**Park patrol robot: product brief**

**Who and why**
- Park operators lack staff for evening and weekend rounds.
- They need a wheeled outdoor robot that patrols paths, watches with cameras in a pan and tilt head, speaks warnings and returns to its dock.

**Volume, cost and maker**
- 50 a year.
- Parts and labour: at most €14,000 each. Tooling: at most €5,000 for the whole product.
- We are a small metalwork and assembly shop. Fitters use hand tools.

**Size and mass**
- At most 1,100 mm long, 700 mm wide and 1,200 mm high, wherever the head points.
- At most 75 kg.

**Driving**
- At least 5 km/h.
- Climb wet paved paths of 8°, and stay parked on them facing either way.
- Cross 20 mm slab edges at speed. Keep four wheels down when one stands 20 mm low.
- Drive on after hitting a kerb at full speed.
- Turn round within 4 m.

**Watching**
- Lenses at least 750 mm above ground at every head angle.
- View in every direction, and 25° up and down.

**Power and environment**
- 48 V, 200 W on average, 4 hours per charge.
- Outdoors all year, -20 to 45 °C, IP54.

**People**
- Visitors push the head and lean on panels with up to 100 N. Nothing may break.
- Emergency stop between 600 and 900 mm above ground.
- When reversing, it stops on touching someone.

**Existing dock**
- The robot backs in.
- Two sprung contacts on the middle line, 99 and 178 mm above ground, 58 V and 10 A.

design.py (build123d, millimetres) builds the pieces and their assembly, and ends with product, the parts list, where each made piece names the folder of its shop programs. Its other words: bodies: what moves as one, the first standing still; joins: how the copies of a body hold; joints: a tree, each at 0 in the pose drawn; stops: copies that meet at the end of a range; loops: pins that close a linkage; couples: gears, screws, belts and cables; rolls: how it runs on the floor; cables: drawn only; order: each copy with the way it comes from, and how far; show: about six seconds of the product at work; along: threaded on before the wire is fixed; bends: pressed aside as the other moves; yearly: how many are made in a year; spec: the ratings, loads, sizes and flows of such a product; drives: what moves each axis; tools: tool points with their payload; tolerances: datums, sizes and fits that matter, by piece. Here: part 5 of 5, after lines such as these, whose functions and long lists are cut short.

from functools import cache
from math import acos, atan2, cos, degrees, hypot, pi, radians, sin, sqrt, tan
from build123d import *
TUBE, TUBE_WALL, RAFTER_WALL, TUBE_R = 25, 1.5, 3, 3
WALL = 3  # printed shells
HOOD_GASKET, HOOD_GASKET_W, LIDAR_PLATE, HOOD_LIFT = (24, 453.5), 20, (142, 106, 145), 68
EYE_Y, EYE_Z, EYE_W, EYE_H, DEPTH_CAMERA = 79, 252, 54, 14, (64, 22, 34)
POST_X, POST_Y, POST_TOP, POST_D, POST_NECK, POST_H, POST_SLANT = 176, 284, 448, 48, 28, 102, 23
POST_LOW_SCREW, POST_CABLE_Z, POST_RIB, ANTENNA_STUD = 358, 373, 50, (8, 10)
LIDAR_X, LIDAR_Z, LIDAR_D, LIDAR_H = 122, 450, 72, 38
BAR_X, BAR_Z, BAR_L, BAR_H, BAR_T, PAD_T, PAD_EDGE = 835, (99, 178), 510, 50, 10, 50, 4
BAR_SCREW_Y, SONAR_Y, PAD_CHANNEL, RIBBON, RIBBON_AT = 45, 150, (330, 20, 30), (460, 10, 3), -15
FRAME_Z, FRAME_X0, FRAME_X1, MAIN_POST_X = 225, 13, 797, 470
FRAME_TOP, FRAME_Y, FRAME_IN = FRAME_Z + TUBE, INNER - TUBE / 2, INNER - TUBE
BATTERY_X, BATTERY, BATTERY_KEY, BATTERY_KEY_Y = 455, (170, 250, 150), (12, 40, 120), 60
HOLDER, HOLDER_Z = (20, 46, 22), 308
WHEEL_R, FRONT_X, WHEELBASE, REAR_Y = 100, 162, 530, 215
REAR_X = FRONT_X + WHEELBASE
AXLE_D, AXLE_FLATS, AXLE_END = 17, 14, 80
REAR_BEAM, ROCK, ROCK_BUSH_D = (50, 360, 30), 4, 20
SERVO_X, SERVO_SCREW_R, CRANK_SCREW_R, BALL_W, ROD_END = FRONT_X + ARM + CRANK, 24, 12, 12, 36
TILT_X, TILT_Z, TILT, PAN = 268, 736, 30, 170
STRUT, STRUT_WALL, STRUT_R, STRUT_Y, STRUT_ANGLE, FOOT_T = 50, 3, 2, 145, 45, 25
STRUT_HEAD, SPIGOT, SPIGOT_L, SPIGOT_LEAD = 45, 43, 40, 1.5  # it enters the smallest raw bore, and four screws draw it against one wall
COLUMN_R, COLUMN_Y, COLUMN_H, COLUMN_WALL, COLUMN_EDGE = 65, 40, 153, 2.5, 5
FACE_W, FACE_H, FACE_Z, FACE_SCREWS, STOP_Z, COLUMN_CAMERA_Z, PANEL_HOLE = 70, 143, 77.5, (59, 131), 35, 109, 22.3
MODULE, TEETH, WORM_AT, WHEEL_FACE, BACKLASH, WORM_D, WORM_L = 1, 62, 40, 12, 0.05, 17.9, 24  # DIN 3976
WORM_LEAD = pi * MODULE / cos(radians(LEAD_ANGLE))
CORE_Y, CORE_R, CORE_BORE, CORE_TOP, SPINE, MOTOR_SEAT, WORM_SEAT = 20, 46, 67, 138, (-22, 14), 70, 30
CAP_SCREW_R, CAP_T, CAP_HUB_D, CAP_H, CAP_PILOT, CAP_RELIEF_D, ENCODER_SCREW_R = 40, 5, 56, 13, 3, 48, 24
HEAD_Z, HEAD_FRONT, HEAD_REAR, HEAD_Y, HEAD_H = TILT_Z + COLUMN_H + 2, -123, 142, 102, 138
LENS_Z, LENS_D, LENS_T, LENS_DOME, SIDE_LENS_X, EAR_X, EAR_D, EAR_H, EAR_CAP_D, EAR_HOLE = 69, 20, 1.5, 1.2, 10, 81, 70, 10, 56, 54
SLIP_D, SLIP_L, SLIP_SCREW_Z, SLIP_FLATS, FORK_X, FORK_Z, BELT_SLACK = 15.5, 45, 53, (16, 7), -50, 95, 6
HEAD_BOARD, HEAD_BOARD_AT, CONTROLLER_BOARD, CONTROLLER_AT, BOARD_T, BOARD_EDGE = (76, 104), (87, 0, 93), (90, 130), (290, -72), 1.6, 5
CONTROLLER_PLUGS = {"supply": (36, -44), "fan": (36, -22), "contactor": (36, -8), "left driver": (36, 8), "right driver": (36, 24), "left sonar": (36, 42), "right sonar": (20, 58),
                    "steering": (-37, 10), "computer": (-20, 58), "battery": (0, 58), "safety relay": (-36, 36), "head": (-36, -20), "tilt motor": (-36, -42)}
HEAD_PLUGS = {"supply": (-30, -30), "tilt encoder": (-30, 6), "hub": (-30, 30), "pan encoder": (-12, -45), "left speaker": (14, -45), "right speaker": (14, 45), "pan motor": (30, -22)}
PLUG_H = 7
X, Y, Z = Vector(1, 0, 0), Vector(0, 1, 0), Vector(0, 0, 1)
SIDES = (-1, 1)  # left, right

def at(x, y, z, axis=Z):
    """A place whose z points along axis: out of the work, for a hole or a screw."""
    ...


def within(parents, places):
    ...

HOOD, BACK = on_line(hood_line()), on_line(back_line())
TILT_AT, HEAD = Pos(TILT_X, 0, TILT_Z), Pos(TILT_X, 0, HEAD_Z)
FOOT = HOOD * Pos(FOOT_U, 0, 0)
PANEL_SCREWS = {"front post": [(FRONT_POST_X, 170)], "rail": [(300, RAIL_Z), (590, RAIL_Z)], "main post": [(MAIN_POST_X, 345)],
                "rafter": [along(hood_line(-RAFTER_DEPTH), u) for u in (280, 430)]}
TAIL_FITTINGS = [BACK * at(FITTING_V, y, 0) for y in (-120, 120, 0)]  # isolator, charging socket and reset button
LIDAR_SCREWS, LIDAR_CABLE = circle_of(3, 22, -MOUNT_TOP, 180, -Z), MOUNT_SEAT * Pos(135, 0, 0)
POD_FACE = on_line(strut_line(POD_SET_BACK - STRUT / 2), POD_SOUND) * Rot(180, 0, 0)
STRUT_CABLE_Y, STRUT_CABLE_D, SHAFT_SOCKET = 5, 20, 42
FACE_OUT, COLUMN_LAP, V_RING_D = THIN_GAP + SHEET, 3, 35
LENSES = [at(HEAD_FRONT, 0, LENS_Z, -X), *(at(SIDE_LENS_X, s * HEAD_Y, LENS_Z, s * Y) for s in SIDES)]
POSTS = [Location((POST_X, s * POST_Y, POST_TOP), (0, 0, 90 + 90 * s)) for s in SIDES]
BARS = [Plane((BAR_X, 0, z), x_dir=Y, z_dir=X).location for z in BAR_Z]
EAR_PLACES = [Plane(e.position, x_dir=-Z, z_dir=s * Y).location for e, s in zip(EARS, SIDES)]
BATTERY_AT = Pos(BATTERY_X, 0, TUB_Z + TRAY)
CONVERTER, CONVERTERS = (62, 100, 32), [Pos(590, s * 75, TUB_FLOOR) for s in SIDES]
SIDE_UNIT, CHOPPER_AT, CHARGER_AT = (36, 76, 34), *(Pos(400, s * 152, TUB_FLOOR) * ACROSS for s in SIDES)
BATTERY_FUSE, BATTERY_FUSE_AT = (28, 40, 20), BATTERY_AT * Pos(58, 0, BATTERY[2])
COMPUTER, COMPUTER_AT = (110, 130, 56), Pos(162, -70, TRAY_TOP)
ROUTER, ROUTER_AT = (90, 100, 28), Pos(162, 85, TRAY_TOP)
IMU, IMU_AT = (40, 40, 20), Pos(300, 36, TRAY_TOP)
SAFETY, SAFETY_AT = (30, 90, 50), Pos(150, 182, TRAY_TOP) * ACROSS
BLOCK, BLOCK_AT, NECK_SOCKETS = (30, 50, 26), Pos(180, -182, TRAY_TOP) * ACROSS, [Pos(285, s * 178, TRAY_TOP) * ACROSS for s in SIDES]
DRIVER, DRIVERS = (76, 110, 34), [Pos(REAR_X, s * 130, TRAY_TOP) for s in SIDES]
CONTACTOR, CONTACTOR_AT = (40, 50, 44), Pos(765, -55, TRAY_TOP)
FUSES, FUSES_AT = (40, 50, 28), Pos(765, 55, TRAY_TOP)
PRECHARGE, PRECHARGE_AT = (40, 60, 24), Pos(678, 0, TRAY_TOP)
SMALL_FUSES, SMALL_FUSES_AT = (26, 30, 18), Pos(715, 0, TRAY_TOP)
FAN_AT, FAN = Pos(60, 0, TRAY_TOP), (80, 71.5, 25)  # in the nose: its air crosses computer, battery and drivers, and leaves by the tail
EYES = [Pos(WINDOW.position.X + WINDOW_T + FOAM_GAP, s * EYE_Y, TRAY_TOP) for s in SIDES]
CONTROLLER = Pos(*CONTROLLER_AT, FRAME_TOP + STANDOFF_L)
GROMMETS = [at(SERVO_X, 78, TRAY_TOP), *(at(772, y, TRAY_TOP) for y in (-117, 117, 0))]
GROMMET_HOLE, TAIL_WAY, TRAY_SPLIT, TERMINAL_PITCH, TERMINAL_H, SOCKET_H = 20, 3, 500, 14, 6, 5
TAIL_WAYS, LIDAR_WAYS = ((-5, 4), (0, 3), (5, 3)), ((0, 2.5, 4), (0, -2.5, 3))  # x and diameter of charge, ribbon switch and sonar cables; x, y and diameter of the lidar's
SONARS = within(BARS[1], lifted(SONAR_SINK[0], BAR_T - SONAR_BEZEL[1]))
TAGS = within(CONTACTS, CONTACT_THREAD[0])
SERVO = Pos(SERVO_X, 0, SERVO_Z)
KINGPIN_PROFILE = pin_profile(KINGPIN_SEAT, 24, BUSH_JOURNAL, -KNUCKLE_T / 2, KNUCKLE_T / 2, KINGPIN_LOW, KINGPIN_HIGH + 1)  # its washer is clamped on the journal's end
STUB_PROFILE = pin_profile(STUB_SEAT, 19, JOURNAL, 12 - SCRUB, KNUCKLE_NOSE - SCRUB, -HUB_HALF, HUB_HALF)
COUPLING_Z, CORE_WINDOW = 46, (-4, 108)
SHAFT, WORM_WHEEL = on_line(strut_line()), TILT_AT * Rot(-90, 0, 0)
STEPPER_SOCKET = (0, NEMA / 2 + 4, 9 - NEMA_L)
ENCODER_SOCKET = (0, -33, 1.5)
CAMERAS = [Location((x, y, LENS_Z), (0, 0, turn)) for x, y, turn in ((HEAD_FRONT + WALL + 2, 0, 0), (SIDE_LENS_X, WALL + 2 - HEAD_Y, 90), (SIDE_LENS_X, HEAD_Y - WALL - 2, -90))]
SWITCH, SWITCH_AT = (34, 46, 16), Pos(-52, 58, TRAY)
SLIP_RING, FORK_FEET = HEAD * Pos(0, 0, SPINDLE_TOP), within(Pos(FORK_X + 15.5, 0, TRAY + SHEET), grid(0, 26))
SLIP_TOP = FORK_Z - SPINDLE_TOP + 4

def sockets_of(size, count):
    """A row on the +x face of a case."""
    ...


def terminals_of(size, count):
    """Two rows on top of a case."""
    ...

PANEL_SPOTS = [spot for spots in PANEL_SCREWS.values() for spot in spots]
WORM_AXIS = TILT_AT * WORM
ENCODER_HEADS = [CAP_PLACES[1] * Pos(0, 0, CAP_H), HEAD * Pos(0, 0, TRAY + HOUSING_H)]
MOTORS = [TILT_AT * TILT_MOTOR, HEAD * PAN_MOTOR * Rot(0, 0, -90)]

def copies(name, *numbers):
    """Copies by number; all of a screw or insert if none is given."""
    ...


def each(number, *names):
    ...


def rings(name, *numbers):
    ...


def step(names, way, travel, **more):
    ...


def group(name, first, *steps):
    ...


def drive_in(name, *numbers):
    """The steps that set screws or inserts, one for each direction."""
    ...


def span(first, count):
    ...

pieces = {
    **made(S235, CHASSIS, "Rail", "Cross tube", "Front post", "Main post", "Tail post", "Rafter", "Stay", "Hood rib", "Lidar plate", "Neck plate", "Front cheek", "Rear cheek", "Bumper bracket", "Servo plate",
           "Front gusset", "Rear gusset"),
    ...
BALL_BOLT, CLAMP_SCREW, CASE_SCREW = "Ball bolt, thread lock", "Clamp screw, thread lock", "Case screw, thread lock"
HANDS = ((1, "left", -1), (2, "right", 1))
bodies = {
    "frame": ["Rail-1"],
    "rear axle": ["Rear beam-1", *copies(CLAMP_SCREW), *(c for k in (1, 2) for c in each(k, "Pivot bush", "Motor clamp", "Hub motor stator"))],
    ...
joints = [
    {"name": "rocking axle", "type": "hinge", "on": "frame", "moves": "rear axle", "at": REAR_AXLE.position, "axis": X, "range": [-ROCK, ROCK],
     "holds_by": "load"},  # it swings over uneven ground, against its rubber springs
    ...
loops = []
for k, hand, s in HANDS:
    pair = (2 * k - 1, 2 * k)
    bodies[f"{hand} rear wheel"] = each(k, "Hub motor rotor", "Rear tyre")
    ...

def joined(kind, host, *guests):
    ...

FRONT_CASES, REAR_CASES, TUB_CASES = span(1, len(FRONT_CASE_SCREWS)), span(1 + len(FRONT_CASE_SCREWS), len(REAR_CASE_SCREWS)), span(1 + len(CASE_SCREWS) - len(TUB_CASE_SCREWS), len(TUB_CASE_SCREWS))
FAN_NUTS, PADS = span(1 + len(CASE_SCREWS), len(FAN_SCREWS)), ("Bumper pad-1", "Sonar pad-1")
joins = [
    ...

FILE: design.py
    *joined("press", "Cable bush-1", "Neck plate-1", "Deck-1"), *(join for k in (1, 2) for join in joined("press", f"Cable bush-{k + 1}", "Bumper bracket-1", f"Bumper bar-{k}")),
    *joined("weld", "Neck foot-1", "Strut-1", "Strut-2"),  # TIG, dressed
    *joined("glue", "Deck-1", "Neck foot-1"),  # bedded in sealant
    *joined("weld", "Hood-1", "Hood tongue-1"),  # spot welds
    *joined("glue", "Window tape-1", "Hood-1", "Nose window-1"), *joined("glue", "Hood rib-1", "Rib gasket-1"), *joined("glue", "Lidar plate-1", "Lidar gasket-1"),
    *joined("glue", "Deck-1", "Left deck seal-1", "Right deck seal-1"), *joined("glue", "Front tray-1", "Inlet filter-1"), *joined("glue", "Tail panel-1", "Outlet filter-1"),
    *joined("glue", "Face plate-1", "Face gasket-1"), *joined("glue", "Lidar mount-1", "Lidar base gasket-1"), *joined("glue", "Neck foot-1", "Pod gasket-1"), *joined("glue", "Tub-1", *copies("Tub seal", 1, 2)),
    *joined("clamp", "Deck-1", "Edge seal-1"), *joined("clamp", "Tail panel-1", "Edge seal-2"),
    *joined("tie", "Battery strap-1", *copies("Battery guide", 1, 2)),
    *joined("glue", "Microphone pod-1", "Microphone array-1"),
    *joined("glue", "Head shell-1", *copies("Lens window", 1, 2, 3), "Ear-1", "Ear-2"),
    *joined("glue", "Worm-1", *copies("Worm bearing inner ring", 1, 2)), *joined("glue", "Tilt core-1", "Worm bearing outer ring-1"),  # retaining compound; the lower outer ring slides, to be preloaded
    *joined("clamp", "Coupling-1", "Worm-1", "Tilt motor rotor-1"),
    *joined("snap", "Pan spindle-1", "Circlip-1"), *joined("press", "Pan spindle-1", "V-ring seal-1"),
    *joined("snap", "Lidar plate-1", "Lidar grommet-1"), *joined("snap", "Front tray-1", "Servo grommet-1"), *joined("snap", "Rear tray-1", *copies("Motor grommet", 1, 2), "Tail grommet-1"),
    *joined("press", "Sonar pad-1", *copies("Ultrasonic sensor", 1, 2)),
    *joined("press", "Rear beam-1", *copies("Pivot bush", 1, 2)),
    *joined("press", "Front beam-1", *copies("Kingpin bush", *span(1, 4))),
    *joined("press", "Neck foot-1", *copies("Foot dowel", 1, 2), "Pod grommet-1"), *joined("press", "Steering crank-1", *copies("Crank dowel", 1, 2)),
    *joined("press", "Clutch hub-1", "Hub pin-1"), *joined("press", "Tilt shaft-1", "Hub pin-1"),
    *joined("press", "Pan housing-1", *copies("Head bearing outer ring", 3, 4)),
    *joined("press", "Lidar mount-1", *copies("Mount insert")), *joined("press", "Microphone pod-1", *copies("Pod insert")), *joined("press", "Head shell-1", *copies("Head insert"))]
for k, hand, s in HANDS:
    pair, Hand, count = (2 * k - 1, 2 * k), hand.title(), len(PANEL_SPOTS)
    joins += [
        *joined("weld", f"Rail-{k}", *copies("Cross tube", *span(2, 4)), *each(k, "Front post", "Main post", "Tail post"), "Front cheek-1"),
        *joined("weld", f"Front post-{k}", "Cross tube-6"),
        *joined("weld", f"Front gusset-{k}", "Front cheek-1", *copies("Cross tube", 2, 6)), *joined("weld", f"Rear gusset-{k}", "Front cheek-1", "Cross tube-3"),
        *joined("weld", f"Rafter-{k}", *each(k, "Front post", "Main post", "Stay"), *copies("Cross tube", 1, 7, 8), "Hood rib-1", "Neck plate-1", f"Crush sleeve-{2 * count + k}"), *joined("weld", f"Stay-{k}", f"Tail post-{k}"),
        *([f"Crush sleeve-{(k - 1) * count + n}", f"{tube.capitalize()}-{k}", "weld"] for n, tube in enumerate((tube for tube, bolts in PANEL_SCREWS.items() for _ in bolts), 1)),
        *joined("crimp", f"Rail-{k}", *copies("Rivet nut", *span(8 + 3 * k, 3), 20 + k)), *joined("crimp", f"Stay-{k}", *copies("Rivet nut", *span(15 + 2 * k, 2))),
        *joined("crimp", f"Front post-{k}", f"Side rivet nut-{k}"), *joined("crimp", f"Rafter-{k}", *copies("Hood nut", *span(3 * k - 2, 3))),
        *joined("glue", f"{Hand} side panel-1", f"Seam gasket-{k}"), *joined("glue", f"{Hand} strut head-1", f"Strut gasket-{k}"),
        *joined("glue", f"{Hand} rear trim-1", f"Hatch gasket-{k}"), *joined("glue", f"Depth camera-{k}", f"Eye gasket-{k}"), *joined("glue", f"Main post-{k}", f"Cable holder-{k}"),
        *joined("glue", f"Rail-{k}", f"{Hand} tray seal-1"), *joined("glue", f"Rafter-{k}", f"Hood gasket-{k}"), *joined("glue", f"{Hand} side panel-1", f"Side cover-{k}"), *joined("glue", f"Ear-{k}", *each(k, "Ear cap", "Loudspeaker")),
        *joined("press", f"Rail-{k}", f"Tube plug-{k}"), *joined("press", f"Knuckle-{k}", *each(k, "Kingpin", "Stub axle")),
        *joined("press", f"Front rim-{k}", *copies("Wheel bearing outer ring", *pair)),
        *joined("press", f"Bearing cap-{k}", f"Head bearing outer ring-{k}"),
        *joined("press", f"{Hand} column shell-1", f"Shaft seal-{k}", f"Drain plug-{k + 2}", *copies("Face insert", *pair)),
        *joined("press", f"{Hand} side panel-1", *copies("Panel insert", *span(1 + (k - 1) * count, count))),
        *joined("press", f"{Hand} rear trim-1", *copies("Trim insert", *span(5 * k - 4, 5))),
        *joined("press", f"Antenna post-{k}", *copies("Post insert", *pair), f"Antenna insert-{k}", f"Drain plug-{k + 4}"),
        *joined("glue", f"Bumper bar-{k}", PADS[k - 1], f"Ribbon switch-{k}"), *joined("glue", PADS[k - 1], f"Dock contact-{k}")]

HOOD_UP, BACK_UP, BACK_DOWN, STRUT_UP = Plane(HOOD).z_dir, Plane(BACK).z_dir, Plane(BACK).x_dir, -Plane(SHAFT).x_dir

def side_groups(k, hand, s):
    """What is built aside for one side of the robot."""
    pair, Hand, out, count = (2 * k - 1, 2 * k), hand.title(), s * Y, len(PANEL_SPOTS)
    return [
        group(f"{hand} knuckle", f"Knuckle-{k}", step(f"Kingpin-{k}", Z, 30), step(f"Stub axle-{k}", out, 30)),
        group(f"{hand} front wheel", each(k, "Front rim", "Front tyre"), step(rings("Wheel bearing", pair[0]), -out, 15), step(f"Wheel spacer-{k}", out, 35), step(rings("Wheel bearing", pair[1]), out, 15)),
        group(f"{hand} tie rod", f"Tie rod-{k}", step(f"Rod nut-{pair[0]}", -out, 22), step(f"Rod nut-{pair[1]}", out, 22),
              step(each(pair[0], "Rod end", "Rod end ball"), -out, 20), step(each(pair[1], "Rod end", "Rod end ball"), out, 20)),
        group(f"contact {k}", f"Dock contact-{k}", step(f"Ring terminal-{k}", -X, 10), *drive_in("Terminal screw, thread lock", k)),
        group(f"bumper pad {k}", PADS[k - 1], step(f"@contact {k}", X, 20)),
        group(f"{hand} trim", f"{Hand} rear trim-1", *drive_in("Trim insert", *span(5 * k - 4, 5)), step(f"Hatch gasket-{k}", BACK_UP, 10)),
        group(f"{hand} antenna", f"Antenna post-{k}", *drive_in("Post insert", *pair), *drive_in("Antenna insert", k), step(f"Drain plug-{k + 4}", out, 5), step(f"Antenna-{k}", Z, 15)),
        group(f"{hand} side", f"{Hand} side panel-1", *drive_in("Panel insert", *span(1 + (k - 1) * count, count)), step(f"Side cover-{k}", out, 10), step(f"Seam gasket-{k}", BACK_UP, 10),
              step(f"@{hand} antenna", out, 10), *drive_in("Post screw", k)),
        group(f"{hand} strut head", f"{Hand} strut head-1", step(f"Strut gasket-{k}", -STRUT_UP, SPIGOT_L + 5)),
        group(f"{hand} cap", f"Bearing cap-{k}", step(rings("Head bearing", k), -out, 14)),
        group(f"{hand} shell", f"{Hand} column shell-1", *drive_in("Face insert", *pair), step(f"Drain plug-{k + 2}", -Z, 5), step(f"Shaft seal-{k}", out, 10)),
        group(f"{hand} ear", f"Ear-{k}", step(f"Ear cap-{k}", out, 8), step(f"Loudspeaker-{k}", -out, 8))]


order = [
    # frame
    {"put": ["Rail-1"]}, step(copies("Cross tube", *span(2, 4)), Z, 30), step("Rail-2", Y, 30), step(copies("Front post", 1, 2), -X, 30), step("Cross tube-6", -X, 30),
    step(copies("Main post", 1, 2) + copies("Tail post", 1, 2), Z, 30), step(copies("Rafter", 1, 2), Z, 60), step(copies("Stay", 1, 2), BACK_UP, 60),
    step(copies("Cross tube", 7, 8), HOOD_UP, 30), step(each(1, "Cross tube", "Hood rib"), HOOD_UP, 30), step(each(1, "Neck plate", "Lidar plate"), HOOD_UP, 30), step(["Front cheek-1", "Rear cheek-1", "Rear cheek-2"], -Z, 30),
    step(copies("Front gusset", 1, 2) + copies("Rear gusset", 1, 2), -Z, 110),
    *(step(copies("Crush sleeve", *span(6 * k - 5, 6), 12 + k), s * Y, 28) for k, _, s in HANDS), *drive_in("Rivet nut"), *drive_in("Side rivet nut"), step(copies("Hood nut", *span(1, 8)), HOOD_UP, 12),
    *(g for side in HANDS for g in side_groups(*side)),
    step(copies("Tube plug", 1, 2), X, 16), step(copies("Hood gasket", 1, 2), HOOD_UP, 20), step("Rib gasket-1", HOOD_UP, 20), *drive_in("Nose screw, thread lock"), *drive_in("Rail screw"),
    step(copies("Cable holder", 1, 2), X, 400),
    # rear axle
    step(copies("Axle buffer", 1, 2) + copies("Axle spring", 1, 2), -Z, 70), *drive_in("Stop bolt"), step(copies("Stop nut", *span(1, 4)), -X, 18),
    group("rear axle", "Rear beam-1", step("Pivot bush-1", -X, 18), step("Pivot bush-2", X, 18), step("Pivot sleeve-1", X, 60),
          *(step(each(k, "Hub motor stator", "Hub motor rotor", "Rear tyre"), s * Y, 60) for k, _, s in HANDS), step(copies("Motor clamp", 1, 2), -Z, 25), *drive_in(CLAMP_SCREW)),
    step("@rear axle", -Z, 120), *drive_in("Pivot bolt"), step("Lock nut-5", -X, 18),
    # rear tray
    group("rear tray", "Rear tray-1", step(copies("Case nut", *REAR_CASES), -Z, 5), step([*copies("Motor grommet", 1, 2), "Tail grommet-1"], Z, 12)),
    step("@rear tray", Z, 400), *drive_in("Tray screw, thread lock", *span(5, 4)),
    step([*each(1, "Contactor", "Precharge relay", "Precharge fuse", "Fuse block"), *copies("Wheel driver", 1, 2)], Z, 60), *drive_in(CASE_SCREW, *REAR_CASES),
    # sides and lidar, while the frame is empty and a driver reaches their screws from inside
    *(step(f"@{hand} trim", s * Y, 70) for _, hand, s in HANDS), *drive_in("Trim screw"),
    *(step(f"@{hand} side", s * Y, 30) for _, hand, s in HANDS), *drive_in("Side screw"),
    *({"put": names, "path": [-60 * s * Y, 500 * way]} for k, _, s in HANDS
      for names, way in ((copies("Panel screw", 6 * k - 5), -X), (copies("Panel screw", *span(6 * k - 4, 5)), -Z), (copies("Post bolt", k), Z))),
    group("lidar", "Lidar mount-1", *drive_in("Mount insert"), step("Lidar base gasket-1", Z, 10), step("Lidar-1", Z, 10), *drive_in("Lidar screw")),
    step(each(1, "Lidar gasket", "Lidar grommet"), HOOD_UP, 10), step("@lidar", Z, 40), *drive_in("Mount screw"),
    # tub and front axle; the axle comes down again, wheels and all, by its four bolts
    group("tub", "Tub-1", step(copies("Case nut", *TUB_CASES), -Z, 5), step(copies("Drain plug", 1, 2), -Z, 5), step(each(1, "Converter 24 V", "Converter 12 V", "Charge module", "Brake chopper") + copies("Battery guide", *span(1, 4)), Z, 120),
          *drive_in(CASE_SCREW, *TUB_CASES)),
    {"put": ["@tub"], "path": [(-50, 0, -20), (0, 0, -205)]}, *drive_in("Tub screw, thread lock"), {"put": copies("Tub seal", 1, 2), "in_place": "poured"},
    group("crank", "Steering crank-1", step(copies("Crank dowel", 1, 2), Z, 12)),
    group("steering", "Servo plate-1", step(each(1, "Steering servo", "Steering servo output"), Z, 20), *drive_in("Servo screw, thread lock"), *drive_in("Steering stop screw"),
          step(copies("Lock nut", 6, 7), Z, 70), step("@crank", -Z, 20), *drive_in("Crank screw, thread lock")),
    group("front axle", "Front beam-1", step(copies("Kingpin bush", 1, 3), -Z, 18), step(copies("Kingpin bush", 2, 4), Z, 18),
          step("@steering", -Z, 80), *drive_in("Servo plate screw, thread lock"), *(step(f"@{hand} knuckle", -Z, 70) for _, hand, _ in HANDS), step(copies("Kingpin washer", 1, 2), Z, 18), step(copies("Lock nut", 1, 2), Z, 16),
          *({"put": [f"@{hand} tie rod"], "path": [(24, 0, 0), (0, 0, -60)]} for _, hand, _ in HANDS), *drive_in(BALL_BOLT),
          *(one for k, hand, s in HANDS for one in (step(f"@{hand} front wheel", s * Y, 60), step(f"Lock nut-{k + 2}", s * Y, 16)))),
    step("@front axle", -Z, 130), *drive_in("Beam bolt, thread lock"),
    # bumper and front tray
    group("bumper", "Bumper bracket-1", step(copies("Cable bush", 2, 3) + copies("Bar nut", *span(1, 4)), -X, 10)), step("@bumper", X, 120), *drive_in("Bracket screw, thread lock"),
    step(copies("Bumper bar", 1, 2), X, 20), *drive_in("Bar screw, thread lock"), step(copies("Ribbon switch", 1, 2), X, 10), *(step(f"@bumper pad {k}", X, 20) for k in (1, 2)),
    step(copies("Ultrasonic sensor", 1, 2), X, 26),
    group("front tray", "Front tray-1", step(copies("Case nut", *FRONT_CASES, *FAN_NUTS) + copies("Standoff", *span(1, 4)), -Z, 16), step("Servo grommet-1", Z, 12), step("Inlet filter-1", -Z, 10),
          step([*each(1, "Computer", "Router", "Inertial unit", "Safety relay", "Fuse block 12 V", "Fan"), *copies("Neck socket block", 1, 2), *copies("Depth camera", 1, 2)], Z, 60),
          *drive_in(CASE_SCREW, *FRONT_CASES), *drive_in("Fan screw"), *drive_in("Eye screw, thread lock"), step(copies("Eye gasket", 1, 2), -X, 10),
          step("Controller board-1", Z, 60), *drive_in("Board screw, thread lock", *span(1, 4))),
    {"put": ["@front tray"], "path": [(0, 0, 6), (-360, 0, 0)]}, *drive_in("Tray screw, thread lock", *span(1, 4)),
    *({"put": [f"{hand.title()} tray seal-1"], "path": [(0, 0, 70), (0, -30 * s, 0), (-360, 0, 0)]} for _, hand, s in HANDS),
    # neck
    group("pod", "Microphone pod-1", step("Microphone array-1", -STRUT_UP, 60), *drive_in("Pod insert")),
    group("neck", "Neck foot-1", step(copies("Strut", 1, 2), HOOD_UP, 20), step(copies("Foot dowel", 1, 2), -HOOD_UP, 16), step("Pod grommet-1", HOOD_UP, 10), step("Pod gasket-1", HOOD_UP, 10),
          step("@pod", HOOD_UP, 20), *drive_in("Pod screw")),
    group("deck", "Deck-1", step("Edge seal-1", BACK_DOWN, 10)),
    step("@deck", Z, 80), {"put": ["Left deck seal-1", "Right deck seal-1"], "in_place": "poured"}, step("Cable bush-1", -HOOD_UP, TUBE + 10), step("@neck", HOOD_UP, 30),
    step(copies("Foot bolt, thread lock"), -HOOD_UP, TUBE + 22),
    # column
    group("tilt shaft", "Tilt shaft-1", step("Clutch hub-1", Y, 165), step("Hub pin-1", STRUT_UP, 55),
          *(step(name, -Y, 150) for name in each(1, "Worm wheel", "Clutch plate", "Disc spring", "Clutch nut, thread lock"))),
    group("face", "Face plate-1", step("Face gasket-1", X, 5), step(each(1, "Emergency stop button", "Stop button cap", "Stop button guard"), -X, 36), step("Column camera-1", -X, 36), step(copies("Panel nut", 4, 5), X, 34)),
    group("pan bearing", "Pan housing-1", step(rings("Head bearing", 4), -Z, 32), step("Pan spacer-1", -Z, 25), step(rings("Head bearing", 3), -Z, 10)),
    *(group(f"camera {k}", f"Camera bracket-{k}", step(f"Head camera-{k}", Z, 40), *drive_in("Camera screw, thread lock", 2 * k - 1, 2 * k)) for k in (1, 2, 3)),
    group("pan motor", "Motor bracket-1", step(each(1, "Pan motor", "Pan motor rotor"), -Z, 80), *drive_in("Pan motor screw, thread lock"), step("Motor pulley-1", Z, 24), *drive_in("Pulley set screw, thread lock")),
    group("head base", "Head base-1", step("@pan bearing", Z, 20), *drive_in("Housing screw, thread lock"), step("Network hub-1", Z, 20)),
    group("head shell", "Head shell-1", *drive_in("Head insert"), *(step(f"Lens window-{k + 1}", Plane(lens).z_dir, 6) for k, lens in enumerate(LENSES)), *(step(f"@{hand} ear", s * Y, 26) for _, hand, s in HANDS)),
    group("column", "Tilt core-1", step(rings("Worm bearing", 1), -Z, 80), step("@left cap", -Y, 20), *drive_in("Cap screw, thread lock", 1, 2, 3), step("@tilt shaft", Y, 180),
          step("@right cap", Y, 140), *drive_in("Cap screw, thread lock", 4, 5, 6), step("Worm-1", -Z, 95, lead=WORM_LEAD, at=WORM_AXIS.position), step(rings("Worm bearing", 2), -Z, 25),
          step("Thrust disc-1", -Z, 25), step("Worm retainer-1", -Z, 25), *drive_in("Retainer screw, thread lock"), *drive_in("Preload screw"), step("Preload nut-1", -Z, 15),
          step("Coupling-1", Z, 110), step(each(1, "Tilt motor", "Tilt motor rotor"), Z, 100), *drive_in("Tilt motor screw"),
          step(each(1, "Encoder head", "Encoder ring"), Y, 110), *drive_in("Encoder screw, thread lock", 1, 2, 3), *drive_in("Encoder set screw, thread lock", 1),
          step("Pan spindle-1", Z, 10), *drive_in("Spindle screw, thread lock"), step(each(1, "Slip ring stator", "Slip ring rotor"), Z, 50), *drive_in("Slip ring screw, thread lock"), step("V-ring seal-1", Z, 110),
          # the leads are drawn through shaft and spindle now, while the core lies open
          *(step(f"@{hand} shell", s * Y, 145) for _, hand, s in HANDS), *drive_in("Shell screw"), step("@face", -X, 40), *drive_in("Face screw"),
          *(step(f"@{hand} strut head", s * Y, 25) for _, hand, s in HANDS),
          # head
          step("@head base", Z, 105), step("Circlip-1", Z, 70), step(each(2, "Encoder head", "Encoder ring"), Z, 70), *drive_in("Encoder screw, thread lock", 4, 5, 6), *drive_in("Encoder set screw, thread lock", 2),
          step("@pan motor", Z, 90), *drive_in("Belt tension screw, thread lock"), step("Pan stop-1", Z, 45), step("Fixed pulley-1", Z, 40), *drive_in("Pulley screw, thread lock"),
          {"put": ["Pan belt-1"], "in_place": "wound"},  # it is endless: laid over the flanges with the bracket slid inward, then tensioned
          {"put": ["Slip ring fork-1"], "path": [(-22, 0, 0), (0, 0, 100)]}, *(step(f"@camera {k}", Z, 90) for k in (1, 2, 3)), *drive_in("Base screw, thread lock"), step(copies("Long standoff", *span(1, 4)), Z, 95),
          *drive_in("Standoff screw, thread lock"), step("Head board-1", Z, 20), *drive_in("Board screw, thread lock", *span(5, 4)), step("@head shell", Z, 120), *drive_in("Head screw")),
    # the strut heads float on the shaft until they are screwed into the struts
    step("@column", STRUT_UP, SPIGOT_L + 5), *drive_in("Strut screw, thread lock"), *drive_in("Shaft set screw, thread lock"),
    # hood, tail, battery and hatch
    group("hood", "Hood-1", step("Hood tongue-1", X, 10), step("Window tape-1", X, 10), step("Nose window-1", X, 10)),
    {"put": ["@hood"], "path": [(0, 0, HOOD_LIFT), (-400, 0, 0)]}, *drive_in("Hood screw"),
    group("tail", "Tail panel-1", step("Outlet filter-1", -X, 40), step("Edge seal-2", -BACK_DOWN, 10), step(each(1, "Isolator switch", "Charging socket", "Reset button"), BACK_UP, 45),
          step(copies("Panel nut", 1, 2, 3), -BACK_UP, 40)),
    step("@tail", X, 100), *drive_in("Tail screw"),
    group("battery", "Battery-1", step("Battery fuse-1", Z, 30), *drive_in("Battery fuse screw, thread lock")),
    {"put": ["@battery"], "path": [(0, 0, 170), (25, 0, 35), (155, 0, 0), tuple(BACK_UP * 240)]}, {"put": ["Battery strap-1"], "in_place": "threaded"},
    step("Rear hatch-1", BACK_UP, 30), *drive_in("Hatch screw")]


def spots(body, place, *points):
    return [(body, (place * Pos(*p)).position) for p in points]


def fixed(*points):
    return spots("frame", Pos(), *points)


def cable(d, finish, *runs):
    """Straight from spot to spot, with bends of four diameters where there is room."""
    way = [spot for run in runs for spot in run]
    heads = [(b - a).normalized() for (_, a), (_, b) in zip(way, way[1:])]
    gaps = [(b - a).length for (_, a), (_, b) in zip(way, way[1:])]
    wants = [0, *(4 * d * tan(radians(a.get_angle(b)) / 2) for a, b in zip(heads, heads[1:])), 0]
    shares = [min(1, (gap - 0.5) / (a + b)) for gap, a, b in zip(gaps, wants, wants[1:])]
    through = [[*way[0], heads[0]]]
    for k, (body, spot) in enumerate(way[1:-1], 1):
        reach = wants[k] * min(shares[k - 1:k + 1])
        through += [[body, spot - heads[k - 1] * reach, heads[k - 1]], [body, spot + heads[k] * reach, heads[k]]]
    return {"d": d, "finish": finish, "through": through + [[*way[-1], heads[-1]]]}


def rise(plug, z, body="frame", lead=20):
    """From a plug up to the height of its loom; a level one first leads straight out."""
    level_plug = abs(Plane(plug).z_dir.Z) < 0.5
    foot = (plug * Pos(0, 0, lead * level_plug)).position
    return [(body, plug.position), *[(body, foot)] * level_plug, (body, Vector(foot.X, foot.Y, z))]


def loom(d, finish, start, end, z, *via, body="frame"):
    return cable(d, finish, rise(start, z, body, 4 * d), [(body, Vector(*p, z)) for p in via], rise(end, z, body, 4 * d)[::-1])


def duct(s, outer=False):
    """Through the holder on one main post, in its inner or outer row."""
    return [(MAIN_POST_X + dx, s * (FRAME_IN - HOLDER[2] / 2 + (4.5 if outer else -4.5))) for dx in (-60, 95)]


def past_battery(s, y, outer=False):
    """From the front tray at y, beside the battery's way."""
    return [(BATTERY_X - 103, y), (BATTERY_X - 103, s * 165), *duct(s, outer)]


def on_tail(k, s, depth):
    """From a terminal on the side of a tail fitting."""
    return spots("frame", TAIL_FITTINGS[k], (0, s * 10, 6 - depth), (0, s * 34, 6 - depth))


def up_the_strut(s, out, y, turn):
    """Through foot, strut and shaft, out of its window at y, and round the barrel by turn degrees: the slack for the tilt."""
    def helix(angles):
        return [(33 * cos(radians(a + 45)), s * (y - (y - 38) * a / turn), 33 * sin(radians(a + 45))) for a in angles]

    inside = STRUT_Y + STRUT_CABLE_Y
    return [*spots("frame", FOOT, (-180, s * STRUT_Y, -60 - 4 * out), (out - 6, s * STRUT_Y, -60 - 4 * out), (out - 6, s * STRUT_Y, FOOT_T)),
            *spots("frame", SHAFT, (150, s * inside, out), (0, s * inside, out), (0, s * (y + 2), out)),
            *spots("frame", TILT_AT, *helix(range(0, 135, 45))), *spots("column", TILT_AT, *helix(range(135, turn + 1, 45)))]


def up_the_spindle(s, x):
    """From the gap beside the core, through its window to the slip ring."""
    wx, wz = CORE_WINDOW
    return spots("column", TILT_AT, (wx + x, s * 32, wz - 34), (wx + x, s * 32, wz - 7), (x, s * 3.5, wz - 3)) + spots("column", SLIP_RING, (x, s * 3.5, -SLIP_L))


def into_head(d, finish, x, y, z, plug):
    return cable(d, finish, spots("head", SLIP_RING, (x, y, SLIP_TOP)), spots("head", HEAD, (x, y, z)), rise(plug, HEAD_Z + z, "head")[::-1])


def in_column(*points):
    return spots("column", TILT_AT, *points)


POWER, SIGNAL, NETWORK = "black rubber", "#77797d rubber", "#2b5fa8 rubber"
PLUG = {name: CONTROLLER * at(*xy, BOARD_T + PLUG_H) for name, xy in CONTROLLER_PLUGS.items()}
HEAD_PLUG = {name: HEAD * Pos(*HEAD_BOARD_AT) * at(*xy, BOARD_T + PLUG_H) for name, xy in HEAD_PLUGS.items()}
FUSE_WAY, POLE, HUB_PORT = within(FUSES_AT, terminals_of(FUSES, 6)), within(CONTACTOR_AT, terminals_of(CONTACTOR, 6)), within(HEAD * SWITCH_AT, terminals_of(SWITCH, 6))
CHARGE_WAY, SAFETY_WAY, PRECHARGE_WAY = within(CHARGER_AT, terminals_of(SIDE_UNIT, 6)), within(SAFETY_AT, terminals_of(SAFETY, 8)), within(PRECHARGE_AT, terminals_of(PRECHARGE, 4))
SMALL_FUSE_WAY = within(SMALL_FUSES_AT, terminals_of(SMALL_FUSES, 4))
BLOCK_WAY, LEFT_NECK, RIGHT_NECK = (within(place, terminals_of(BLOCK, 4)) for place in (BLOCK_AT, *NECK_SOCKETS))
CONVERTER_IN, CONVERTER_OUT = (within(CONVERTERS, [p]) for p in terminals_of(CONVERTER, 2)[::-1])
PORT, ROUTER_PORT = within(COMPUTER_AT, sockets_of(COMPUTER, 9)), within(ROUTER_AT, sockets_of(ROUTER, 4))
DRIVER_PORT = [within(place, sockets_of(DRIVER, 4)[::s]) for place, s in zip(DRIVERS, SIDES)]  # supply, CAN, safe torque off, motor
SERVO_GROMMET, TAIL_GROMMET = GROMMETS[0].position, GROMMETS[3].position

# Rails. Every supply cable has both poles, but for the two single cores that are screwed to the dock contacts.
#   48 V: battery > its fused socket (40 A) > isolator > fuse block (30 A), on 4 mm2. With the isolator off, nothing beyond it is live.
#   Charge, 10 A: dock contacts and charging socket > charge module (a fuse and a diode each, both sensed) > the battery's charge port.
#               The same lead carries the BMS's CAN, with charge state and temperature; under 0 degrees the BMS heats the cells before it charges them.
#   48 V drives, fused 25 A: contactor > each wheel driver (15 A, 30 A peak in the phases) > one cable to each hub motor with phases, encoder and brake.
#               The controller closes the precharge relay, which fills the drivers through 0.4 A and 47 ohm, and reads the bus through a second fuse. At 90 % it closes the contactor;
#               then, or after 1 s without that, it opens the precharge relay. The chopper burns what the battery won't take back.
#   24 V, 10 A: converter (fused 7.5 A) > controller board (10 A) > fan (0.5 A), safety relay (1 A), head board (2 A) and the relay of the motor rail.
#   24 V motor rail: relay > steering servo (2.5 A, 5 A peak), and behind 4 A the tilt motor and, through the head board, the pan motor (1.5 A each).
#               Each of these motors has its driver built in, and takes CAN in the same cable.
#   12 V, 10 A: converter (fused 7.5 A) > 12 V fuse block > computer, router and lidar; the computer's USB feeds depth cameras, inertial unit and microphone array.
#   12 V, 1 A in the head: head board > network hub > four cameras, by passive PoE. 5 V on the boards: sonars and loudspeakers; 3.3 V: both ring encoders.
#   Stop: each of the button's two contacts, and the ribbon switch in each bumper pad, has its own pair of cores to the safety relay. This opens the safe torque off of both drivers, and the coils of contactor,
#               precharge relay and motor rail relay: all motors go dead, and the wheels' spring brakes close. It resets only through the contactor's mirror contact and the reset button.
#               The robot reverses at 0.2 m/s, and so stops within the pads' travel.
# The neck's four leads end in M8 plugs at its socket blocks, so that column and head come off whole. The battery's two leads are unplugged to lift it; all others lie beside or under its way.
cables = [
    # battery and charge
    cable(8, POWER, rise(BATTERY_FUSE_AT * terminals_of(BATTERY_FUSE, 2)[1], 332), fixed((600, -150, 332), (770, -180, 332)), on_tail(0, -1, 40)[::-1]),
    cable(8, POWER, on_tail(0, 1, 40), fixed((790, -40, 340), (790, 0, 340)), rise(FUSE_WAY[5], 340)[::-1]),
    cable(5, POWER, on_tail(1, 1, 30), fixed(*((*p, 317) for p in ((760, 185), *duct(1, True)[::-1]))), rise(CHARGE_WAY[4], 317)[::-1]),
    loom(5, POWER, BATTERY_AT * at((BATTERY[0] + BATTERY_KEY[0]) / 2, BATTERY_KEY_Y, BATTERY[2]), CHARGE_WAY[1], 280, (546, 150), (440, 150)),
    loom(3, SIGNAL, PLUG["battery"], CHARGE_WAY[2], 312, (346, 20), (346, 145)),
    # drives
    loom(8, POWER, FUSE_WAY[3], POLE[4], 331),
    loom(7, POWER, POLE[2], DRIVER_PORT[0][0], 331),
    loom(7, POWER, POLE[5], DRIVER_PORT[1][0], 341),
    loom(5, POWER, POLE[3], CHOPPER_AT * terminals_of(SIDE_UNIT, 2)[0], 323, (772, -150), *duct(-1, True)[::-1]),
    loom(4, POWER, FUSE_WAY[0], SMALL_FUSE_WAY[3], 301),
    loom(3, POWER, SMALL_FUSE_WAY[1], PRECHARGE_WAY[3], 297),
    loom(3, SIGNAL, PRECHARGE_WAY[2] * Pos(3, 0, 0), SMALL_FUSE_WAY[0], 295),
    loom(3, SIGNAL, SMALL_FUSE_WAY[2], PRECHARGE_WAY[0] * Pos(0, -3, 0), 293, (718, -34), (676, -34)),
    cable(4, POWER, rise(PRECHARGE_WAY[2], 302), fixed((722, -18, 302), (738, -27, 320)), rise(POLE[2] * Pos(-3, 3, 0), 320)[::-1]),
    loom(3, SIGNAL, PLUG["contactor"], PRECHARGE_WAY[0], 297, *past_battery(-1, -80), (640, -60)),
    cable(3, SIGNAL, rise(PRECHARGE_WAY[0] * Pos(3, 0, 0), 298), fixed((726, -60, 298), (740, -66, 316)), rise(POLE[0], 316)[::-1]),
    cable(5, POWER, rise(PLUG["steering"], 320), fixed((SERVO_X, SERVO_GROMMET.Y, 320)), spots("frame", SERVO, (0, SERVO_GROMMET.Y, 42), (0, 34, 42))),
    # stop circuit
    loom(3, SIGNAL, PLUG["safety relay"], SAFETY_WAY[0], 325),
    loom(4, SIGNAL, SAFETY_WAY[4], RIGHT_NECK[3], 330),
    loom(3, SIGNAL, SAFETY_WAY[6], POLE[1], 324, (380, 203), *duct(1, True), (746, 150), (746, -20)),
    cable(3, SIGNAL, rise(POLE[1] * Pos(3, 0, 0), 317), on_tail(2, -1, 24)[::-1]),
    # 24 V and 12 V
    loom(5, POWER, FUSE_WAY[1], CONVERTER_IN[0], 307, (720, 40), (640, 40)),
    loom(5, POWER, FUSE_WAY[2], CONVERTER_IN[1], 303),
    loom(5, POWER, PLUG["supply"], CONVERTER_OUT[0], 290, *past_battery(-1, -130)[1:]),
    loom(5, POWER, BLOCK_WAY[2], CONVERTER_OUT[1], 303, (215, -203), *duct(-1), (572, -100)),
    loom(4, POWER, BLOCK_WAY[0], PORT[0], 304),
    loom(3, POWER, BLOCK_WAY[3], ROUTER_PORT[2], 330),
    loom(3, SIGNAL, PLUG["fan"], FAN_AT * at(0, -FAN[0] / 2, 20, -Y), 314),
    # computer
    loom(3, SIGNAL, PLUG["computer"], PORT[7], 300),
    loom(3, SIGNAL, IMU_AT * Rot(0, 0, 180) * sockets_of(IMU, 1)[0], PORT[8], 296),
    loom(4, NETWORK, PORT[6], ROUTER_PORT[1], 308),
    *(cable(d, finish, fixed((LIDAR_X, y, LIDAR_Z)), spots("frame", LIDAR_CABLE, (0, y, 24), (0, y, -50)), rise(plug, z, lead=16)[::-1])
      for (_, y, d), finish, plug, z in zip(LIDAR_WAYS, (NETWORK, POWER), (PORT[5], BLOCK_WAY[1]), (346, 340))),
    cable(3, SIGNAL, spots("frame", POD_FACE, (0, 0, -WALL - 4), (0, 0, -20)), spots("frame", FOOT, (-6, 0, FOOT_T + 10), (-6, 0, -24), (-6, -85, -24), (-6, -132, -44), (-180, -132, -44)), rise(PORT[4], 380, lead=12)[::-1]),
    # neck
    loom(4, POWER, PLUG["head"], LEFT_NECK[3], 303),
    loom(4, POWER, PLUG["tilt motor"], LEFT_NECK[2], 308),
    loom(4, NETWORK, PORT[3], RIGHT_NECK[1], 336),
    cable(4, POWER, rise(LEFT_NECK[1], 375), up_the_strut(-1, 3, 80, 315), in_column((32, -32, 20)), up_the_spindle(-1, 0)),
    cable(4, POWER, rise(LEFT_NECK[0], 395), up_the_strut(-1, -3, 68, 270), in_column((42, -32, 0), (WORM_AT, -32, 60), (WORM_AT, -STEPPER_SOCKET[1], 90), (WORM_AT, -STEPPER_SOCKET[1], MOTOR_SEAT - STEPPER_SOCKET[2]))),
    cable(4, NETWORK, rise(RIGHT_NECK[0], 395), up_the_strut(1, -3, 68, 315), in_column((32, 32, 20)), up_the_spindle(1, 2.5)),
    cable(4, SIGNAL, rise(RIGHT_NECK[2], 375), up_the_strut(1, 3, 80, 360), in_column((0, 30, 40), (-43, 30, STOP_Z), (-43, 10, STOP_Z))),
    cable(3, SIGNAL, spots("column", ENCODER_HEADS[0], ENCODER_SOCKET), in_column((0, CORE_Y + CAP_H + 1.5, 55)), up_the_spindle(1, -2.5)),
    cable(3, NETWORK, in_column((30 - COLUMN_R - FACE_OUT, 0, COLUMN_CAMERA_Z), (-5, -1, COLUMN_CAMERA_Z)), spots("column", SLIP_RING, (-5, -1, -SLIP_L))),
    # beyond the slip ring
    into_head(4, POWER, 2, -1.6, 122, HEAD_PLUG["supply"]),
    into_head(4, NETWORK, 2, 1.6, 124, HUB_PORT[3]),
    into_head(3, SIGNAL, -2, -1.6, 128, HEAD_PLUG["tilt encoder"]),
    into_head(3, NETWORK, -2, 1.6, 114, HUB_PORT[0]),
    # head
    loom(3, POWER, HEAD_PLUG["hub"], HUB_PORT[5], HEAD_Z + 118, body="head"),
    cable(3, POWER, rise(HEAD_PLUG["pan motor"], HEAD_Z + 118, "head"), rise(MOTORS[1] * at(0, STEPPER_SOCKET[1] + 4, STEPPER_SOCKET[2] - 4, Y), HEAD_Z + 118, "head", 36)[::-1]),
    cable(3, SIGNAL, spots("head", ENCODER_HEADS[1], ENCODER_SOCKET, (0, -48, 1.5)), spots("head", HEAD, (40, -48, 42), (40, -48, 116)), rise(HEAD_PLUG["pan encoder"], HEAD_Z + 116, "head")[::-1]),
    *(loom(3, NETWORK, HEAD * camera * at(30, 0, 16), HUB_PORT[port], HEAD_Z + z, *via, body="head")
      for camera, port, z, via in zip(CAMERAS, (2, 1, 4), (100, 106, 100), ((), [(TILT_X - 74, -30), (TILT_X - 74, 30)], ())))]
for k, hand, s in HANDS:
    grommet, sonar, bar_z, z = GROMMETS[k].position, SONARS[k - 1], BAR_Z[2 - k] - TAIL_WAY, 293.5 - 2.5 * s
    (core_x, ribbon_x, sonar_x), way_y, ribbon_z = (TAIL_GROMMET.X + x for x, _ in TAIL_WAYS), s * TAIL_WAY, 308 + 6 * s
    cables += [
        cable(7, POWER, rise(DRIVER_PORT[k - 1][3], 314, lead=26), fixed((grommet.X, grommet.Y, 314), (grommet.X, grommet.Y, 190)),
              spots("rear axle", Pos(REAR_X, s * (REAR_Y - AXLE_END), WHEEL_R), (70, -s * 22, 30), (50, -s * 34, 0), (0, -s * 34, 0), (0, s * 20, 0))),
        loom(3, SIGNAL, PLUG[f"{hand} driver"], DRIVER_PORT[k - 1][1], 296, *past_battery(s, -56 + 8 * s, True)),
        cable(3, SIGNAL, rise(SAFETY_WAY[1 if s < 0 else 5], 322), fixed((340, s * 160, 322), *((*p, 311) for p in duct(s, True))), rise(DRIVER_PORT[k - 1][2], 311, lead=12)[::-1]),
        cable(3, SIGNAL, rise(PLUG[f"{hand} sonar"], 308), fixed(*((*p, 308) for p in (*past_battery(s, 10 * s - 20), (640, s * 24), (740, s * 24)))),
              fixed((sonar_x, way_y, 308), (sonar_x, way_y, BAR_Z[1] + TAIL_WAY), (BAR_X + 22, way_y, BAR_Z[1] + TAIL_WAY)), spots("frame", sonar, (0, 0, -35), (0, 0, -20))),
        cable(4, POWER, rise(CHARGE_WAY[3 * k - 3], z), fixed(*((*p, z) for p in ((440, 194.5), duct(1)[1], (735, 20), (750, way_y), (core_x, way_y))), (core_x, way_y, bar_z), (BAR_X - 20, 0, bar_z), (BAR_X + 16, 0, bar_z)),
              spots("frame", TAGS[2 - k], (6, 0, 20), (6, 0, 8))),
        cable(3, SIGNAL, rise(SAFETY_WAY[2 if s < 0 else 7], 334), fixed((330, 194.5, 334), *((*p, ribbon_z) for p in (*duct(1), (740, 160), (740, way_y), (ribbon_x, way_y))), (ribbon_x, way_y, bar_z + 1.5)),
              spots("frame", BARS[2 - k], (s * 4.5, -1.5, -20), (s * 4.5, -1.5, BAR_T + 14), (s * 70, -4, BAR_T + 14), (s * 100, RIBBON_AT + RIBBON[1] / 2, BAR_T + RIBBON[2] / 2))),
        cable(3, POWER, spots("frame", POSTS[k - 1], (0, 0, -10), (0, -3, POST_CABLE_Z - POST_TOP), (0, 110, POST_CABLE_Z - POST_TOP)), rise(ROUTER_PORT[3 * k - 3], POST_CABLE_Z - 20, lead=12)[::-1]),
        cable(3, SIGNAL, spots("frame", EYES[k - 1], (34, 0, 6), (62, 0, 6)), fixed((72, s * EYE_Y, 322 + 3 * s)), rise(PORT[k], 322 + 3 * s, lead=12)[::-1]),
        cable(3, SIGNAL, spots("head", HEAD * EAR_PLACES[k - 1], (0, 0, -WALL - 18), (0, 0, -WALL - 32)), spots("head", HEAD, (EAR_X, s * (HEAD_Y - WALL - 32), 118)), rise(HEAD_PLUG[f"{hand} speaker"], HEAD_Z + 118, "head")[::-1])]

product = {
    "name": "Outdoor park patrol robot, wheeled, with pan and tilt camera head",
    "yearly": 50,
    "pieces": pieces, "bodies": bodies, "joins": joins, "joints": joints, "loops": loops, "order": order, "cables": cables,
    "stops": [{"joint": "rocking axle", "at": s * ROCK, "between": ["Rear beam-1", f"Axle buffer-{k}"]} for k, _, s in HANDS],
    "bends": [[f"Axle spring-{k}", "Rear beam-1"] for k, _, _ in HANDS],
    "couples": [{"follows": "tilt worm", "drive": "tilt", "ratio": -TEETH, "between": ["Worm-1", "Worm wheel-1"]},
                {"follows": "pan pinion", "drive": "pan", "between": ["Motor pulley-1", "Fixed pulley-1"], "belt": "Pan belt-1"}],
    "rolls": {"along": -X, "wheels": [[f"{hand} {end} wheel", f"{end.title()} tyre-{k}"] for k, hand, _ in HANDS for end in ("front", "rear")]},
    "drives": [*({"joint": f"{hand} rear wheel", "by": each(k, "Hub motor stator", "Hub motor rotor"), "rated": 9, "peak": 15, "speed": 960, "brake": True} for k, hand, _ in HANDS),
               {"joint": "steering", "by": each(1, "Steering servo", "Steering servo output"), "rated": 9, "peak": 27, "speed": 60},
               {"joint": "tilt", "by": each(1, "Tilt motor", "Tilt motor rotor"), "rated": 6, "peak": 8, "speed": 30},
               {"joint": "pan", "by": each(1, "Pan motor", "Pan motor rotor"), "rated": 1.2, "peak": 1.6, "speed": 60}],
    "tolerances": {name: {"features": [{"at": (profile[2][0], 0, profile[2][1] + 5), "size": "js6"}, {"at": (profile[9][0], 0, profile[9][1] + 4), "size": "js6"}]}
                   for name, profile in (("Kingpin", KINGPIN_PROFILE), ("Stub axle", STUB_PROFILE))},
    "tools": [{"on": "Head camera-1", "at": (HEAD * CAMERAS[0] * Pos(20, 0, 0)).position, "payload_kg": 0.5}],
    "show": [{"move": {"roll": 700}, "seconds": 1.5}, {"move": {"steering": 28, "pan": 70}, "seconds": 1}, {"move": {"tilt": -25, "pan": -100, "steering": -28}, "seconds": 1.5},
             {"move": {"tilt": 20, "pan": 0, "steering": 0}, "seconds": 1}, {"move": {"tilt": 0, "roll": 0}, "seconds": 1.5}],
    "spec": {"grams": 68400,
             "size": [900, 616, 1029], "volts": 48, "watts": 200, "run_hours": 4,
             "ip": 54,
             "use": "vehicle, outdoor", "celsius": [-20, 45]}}
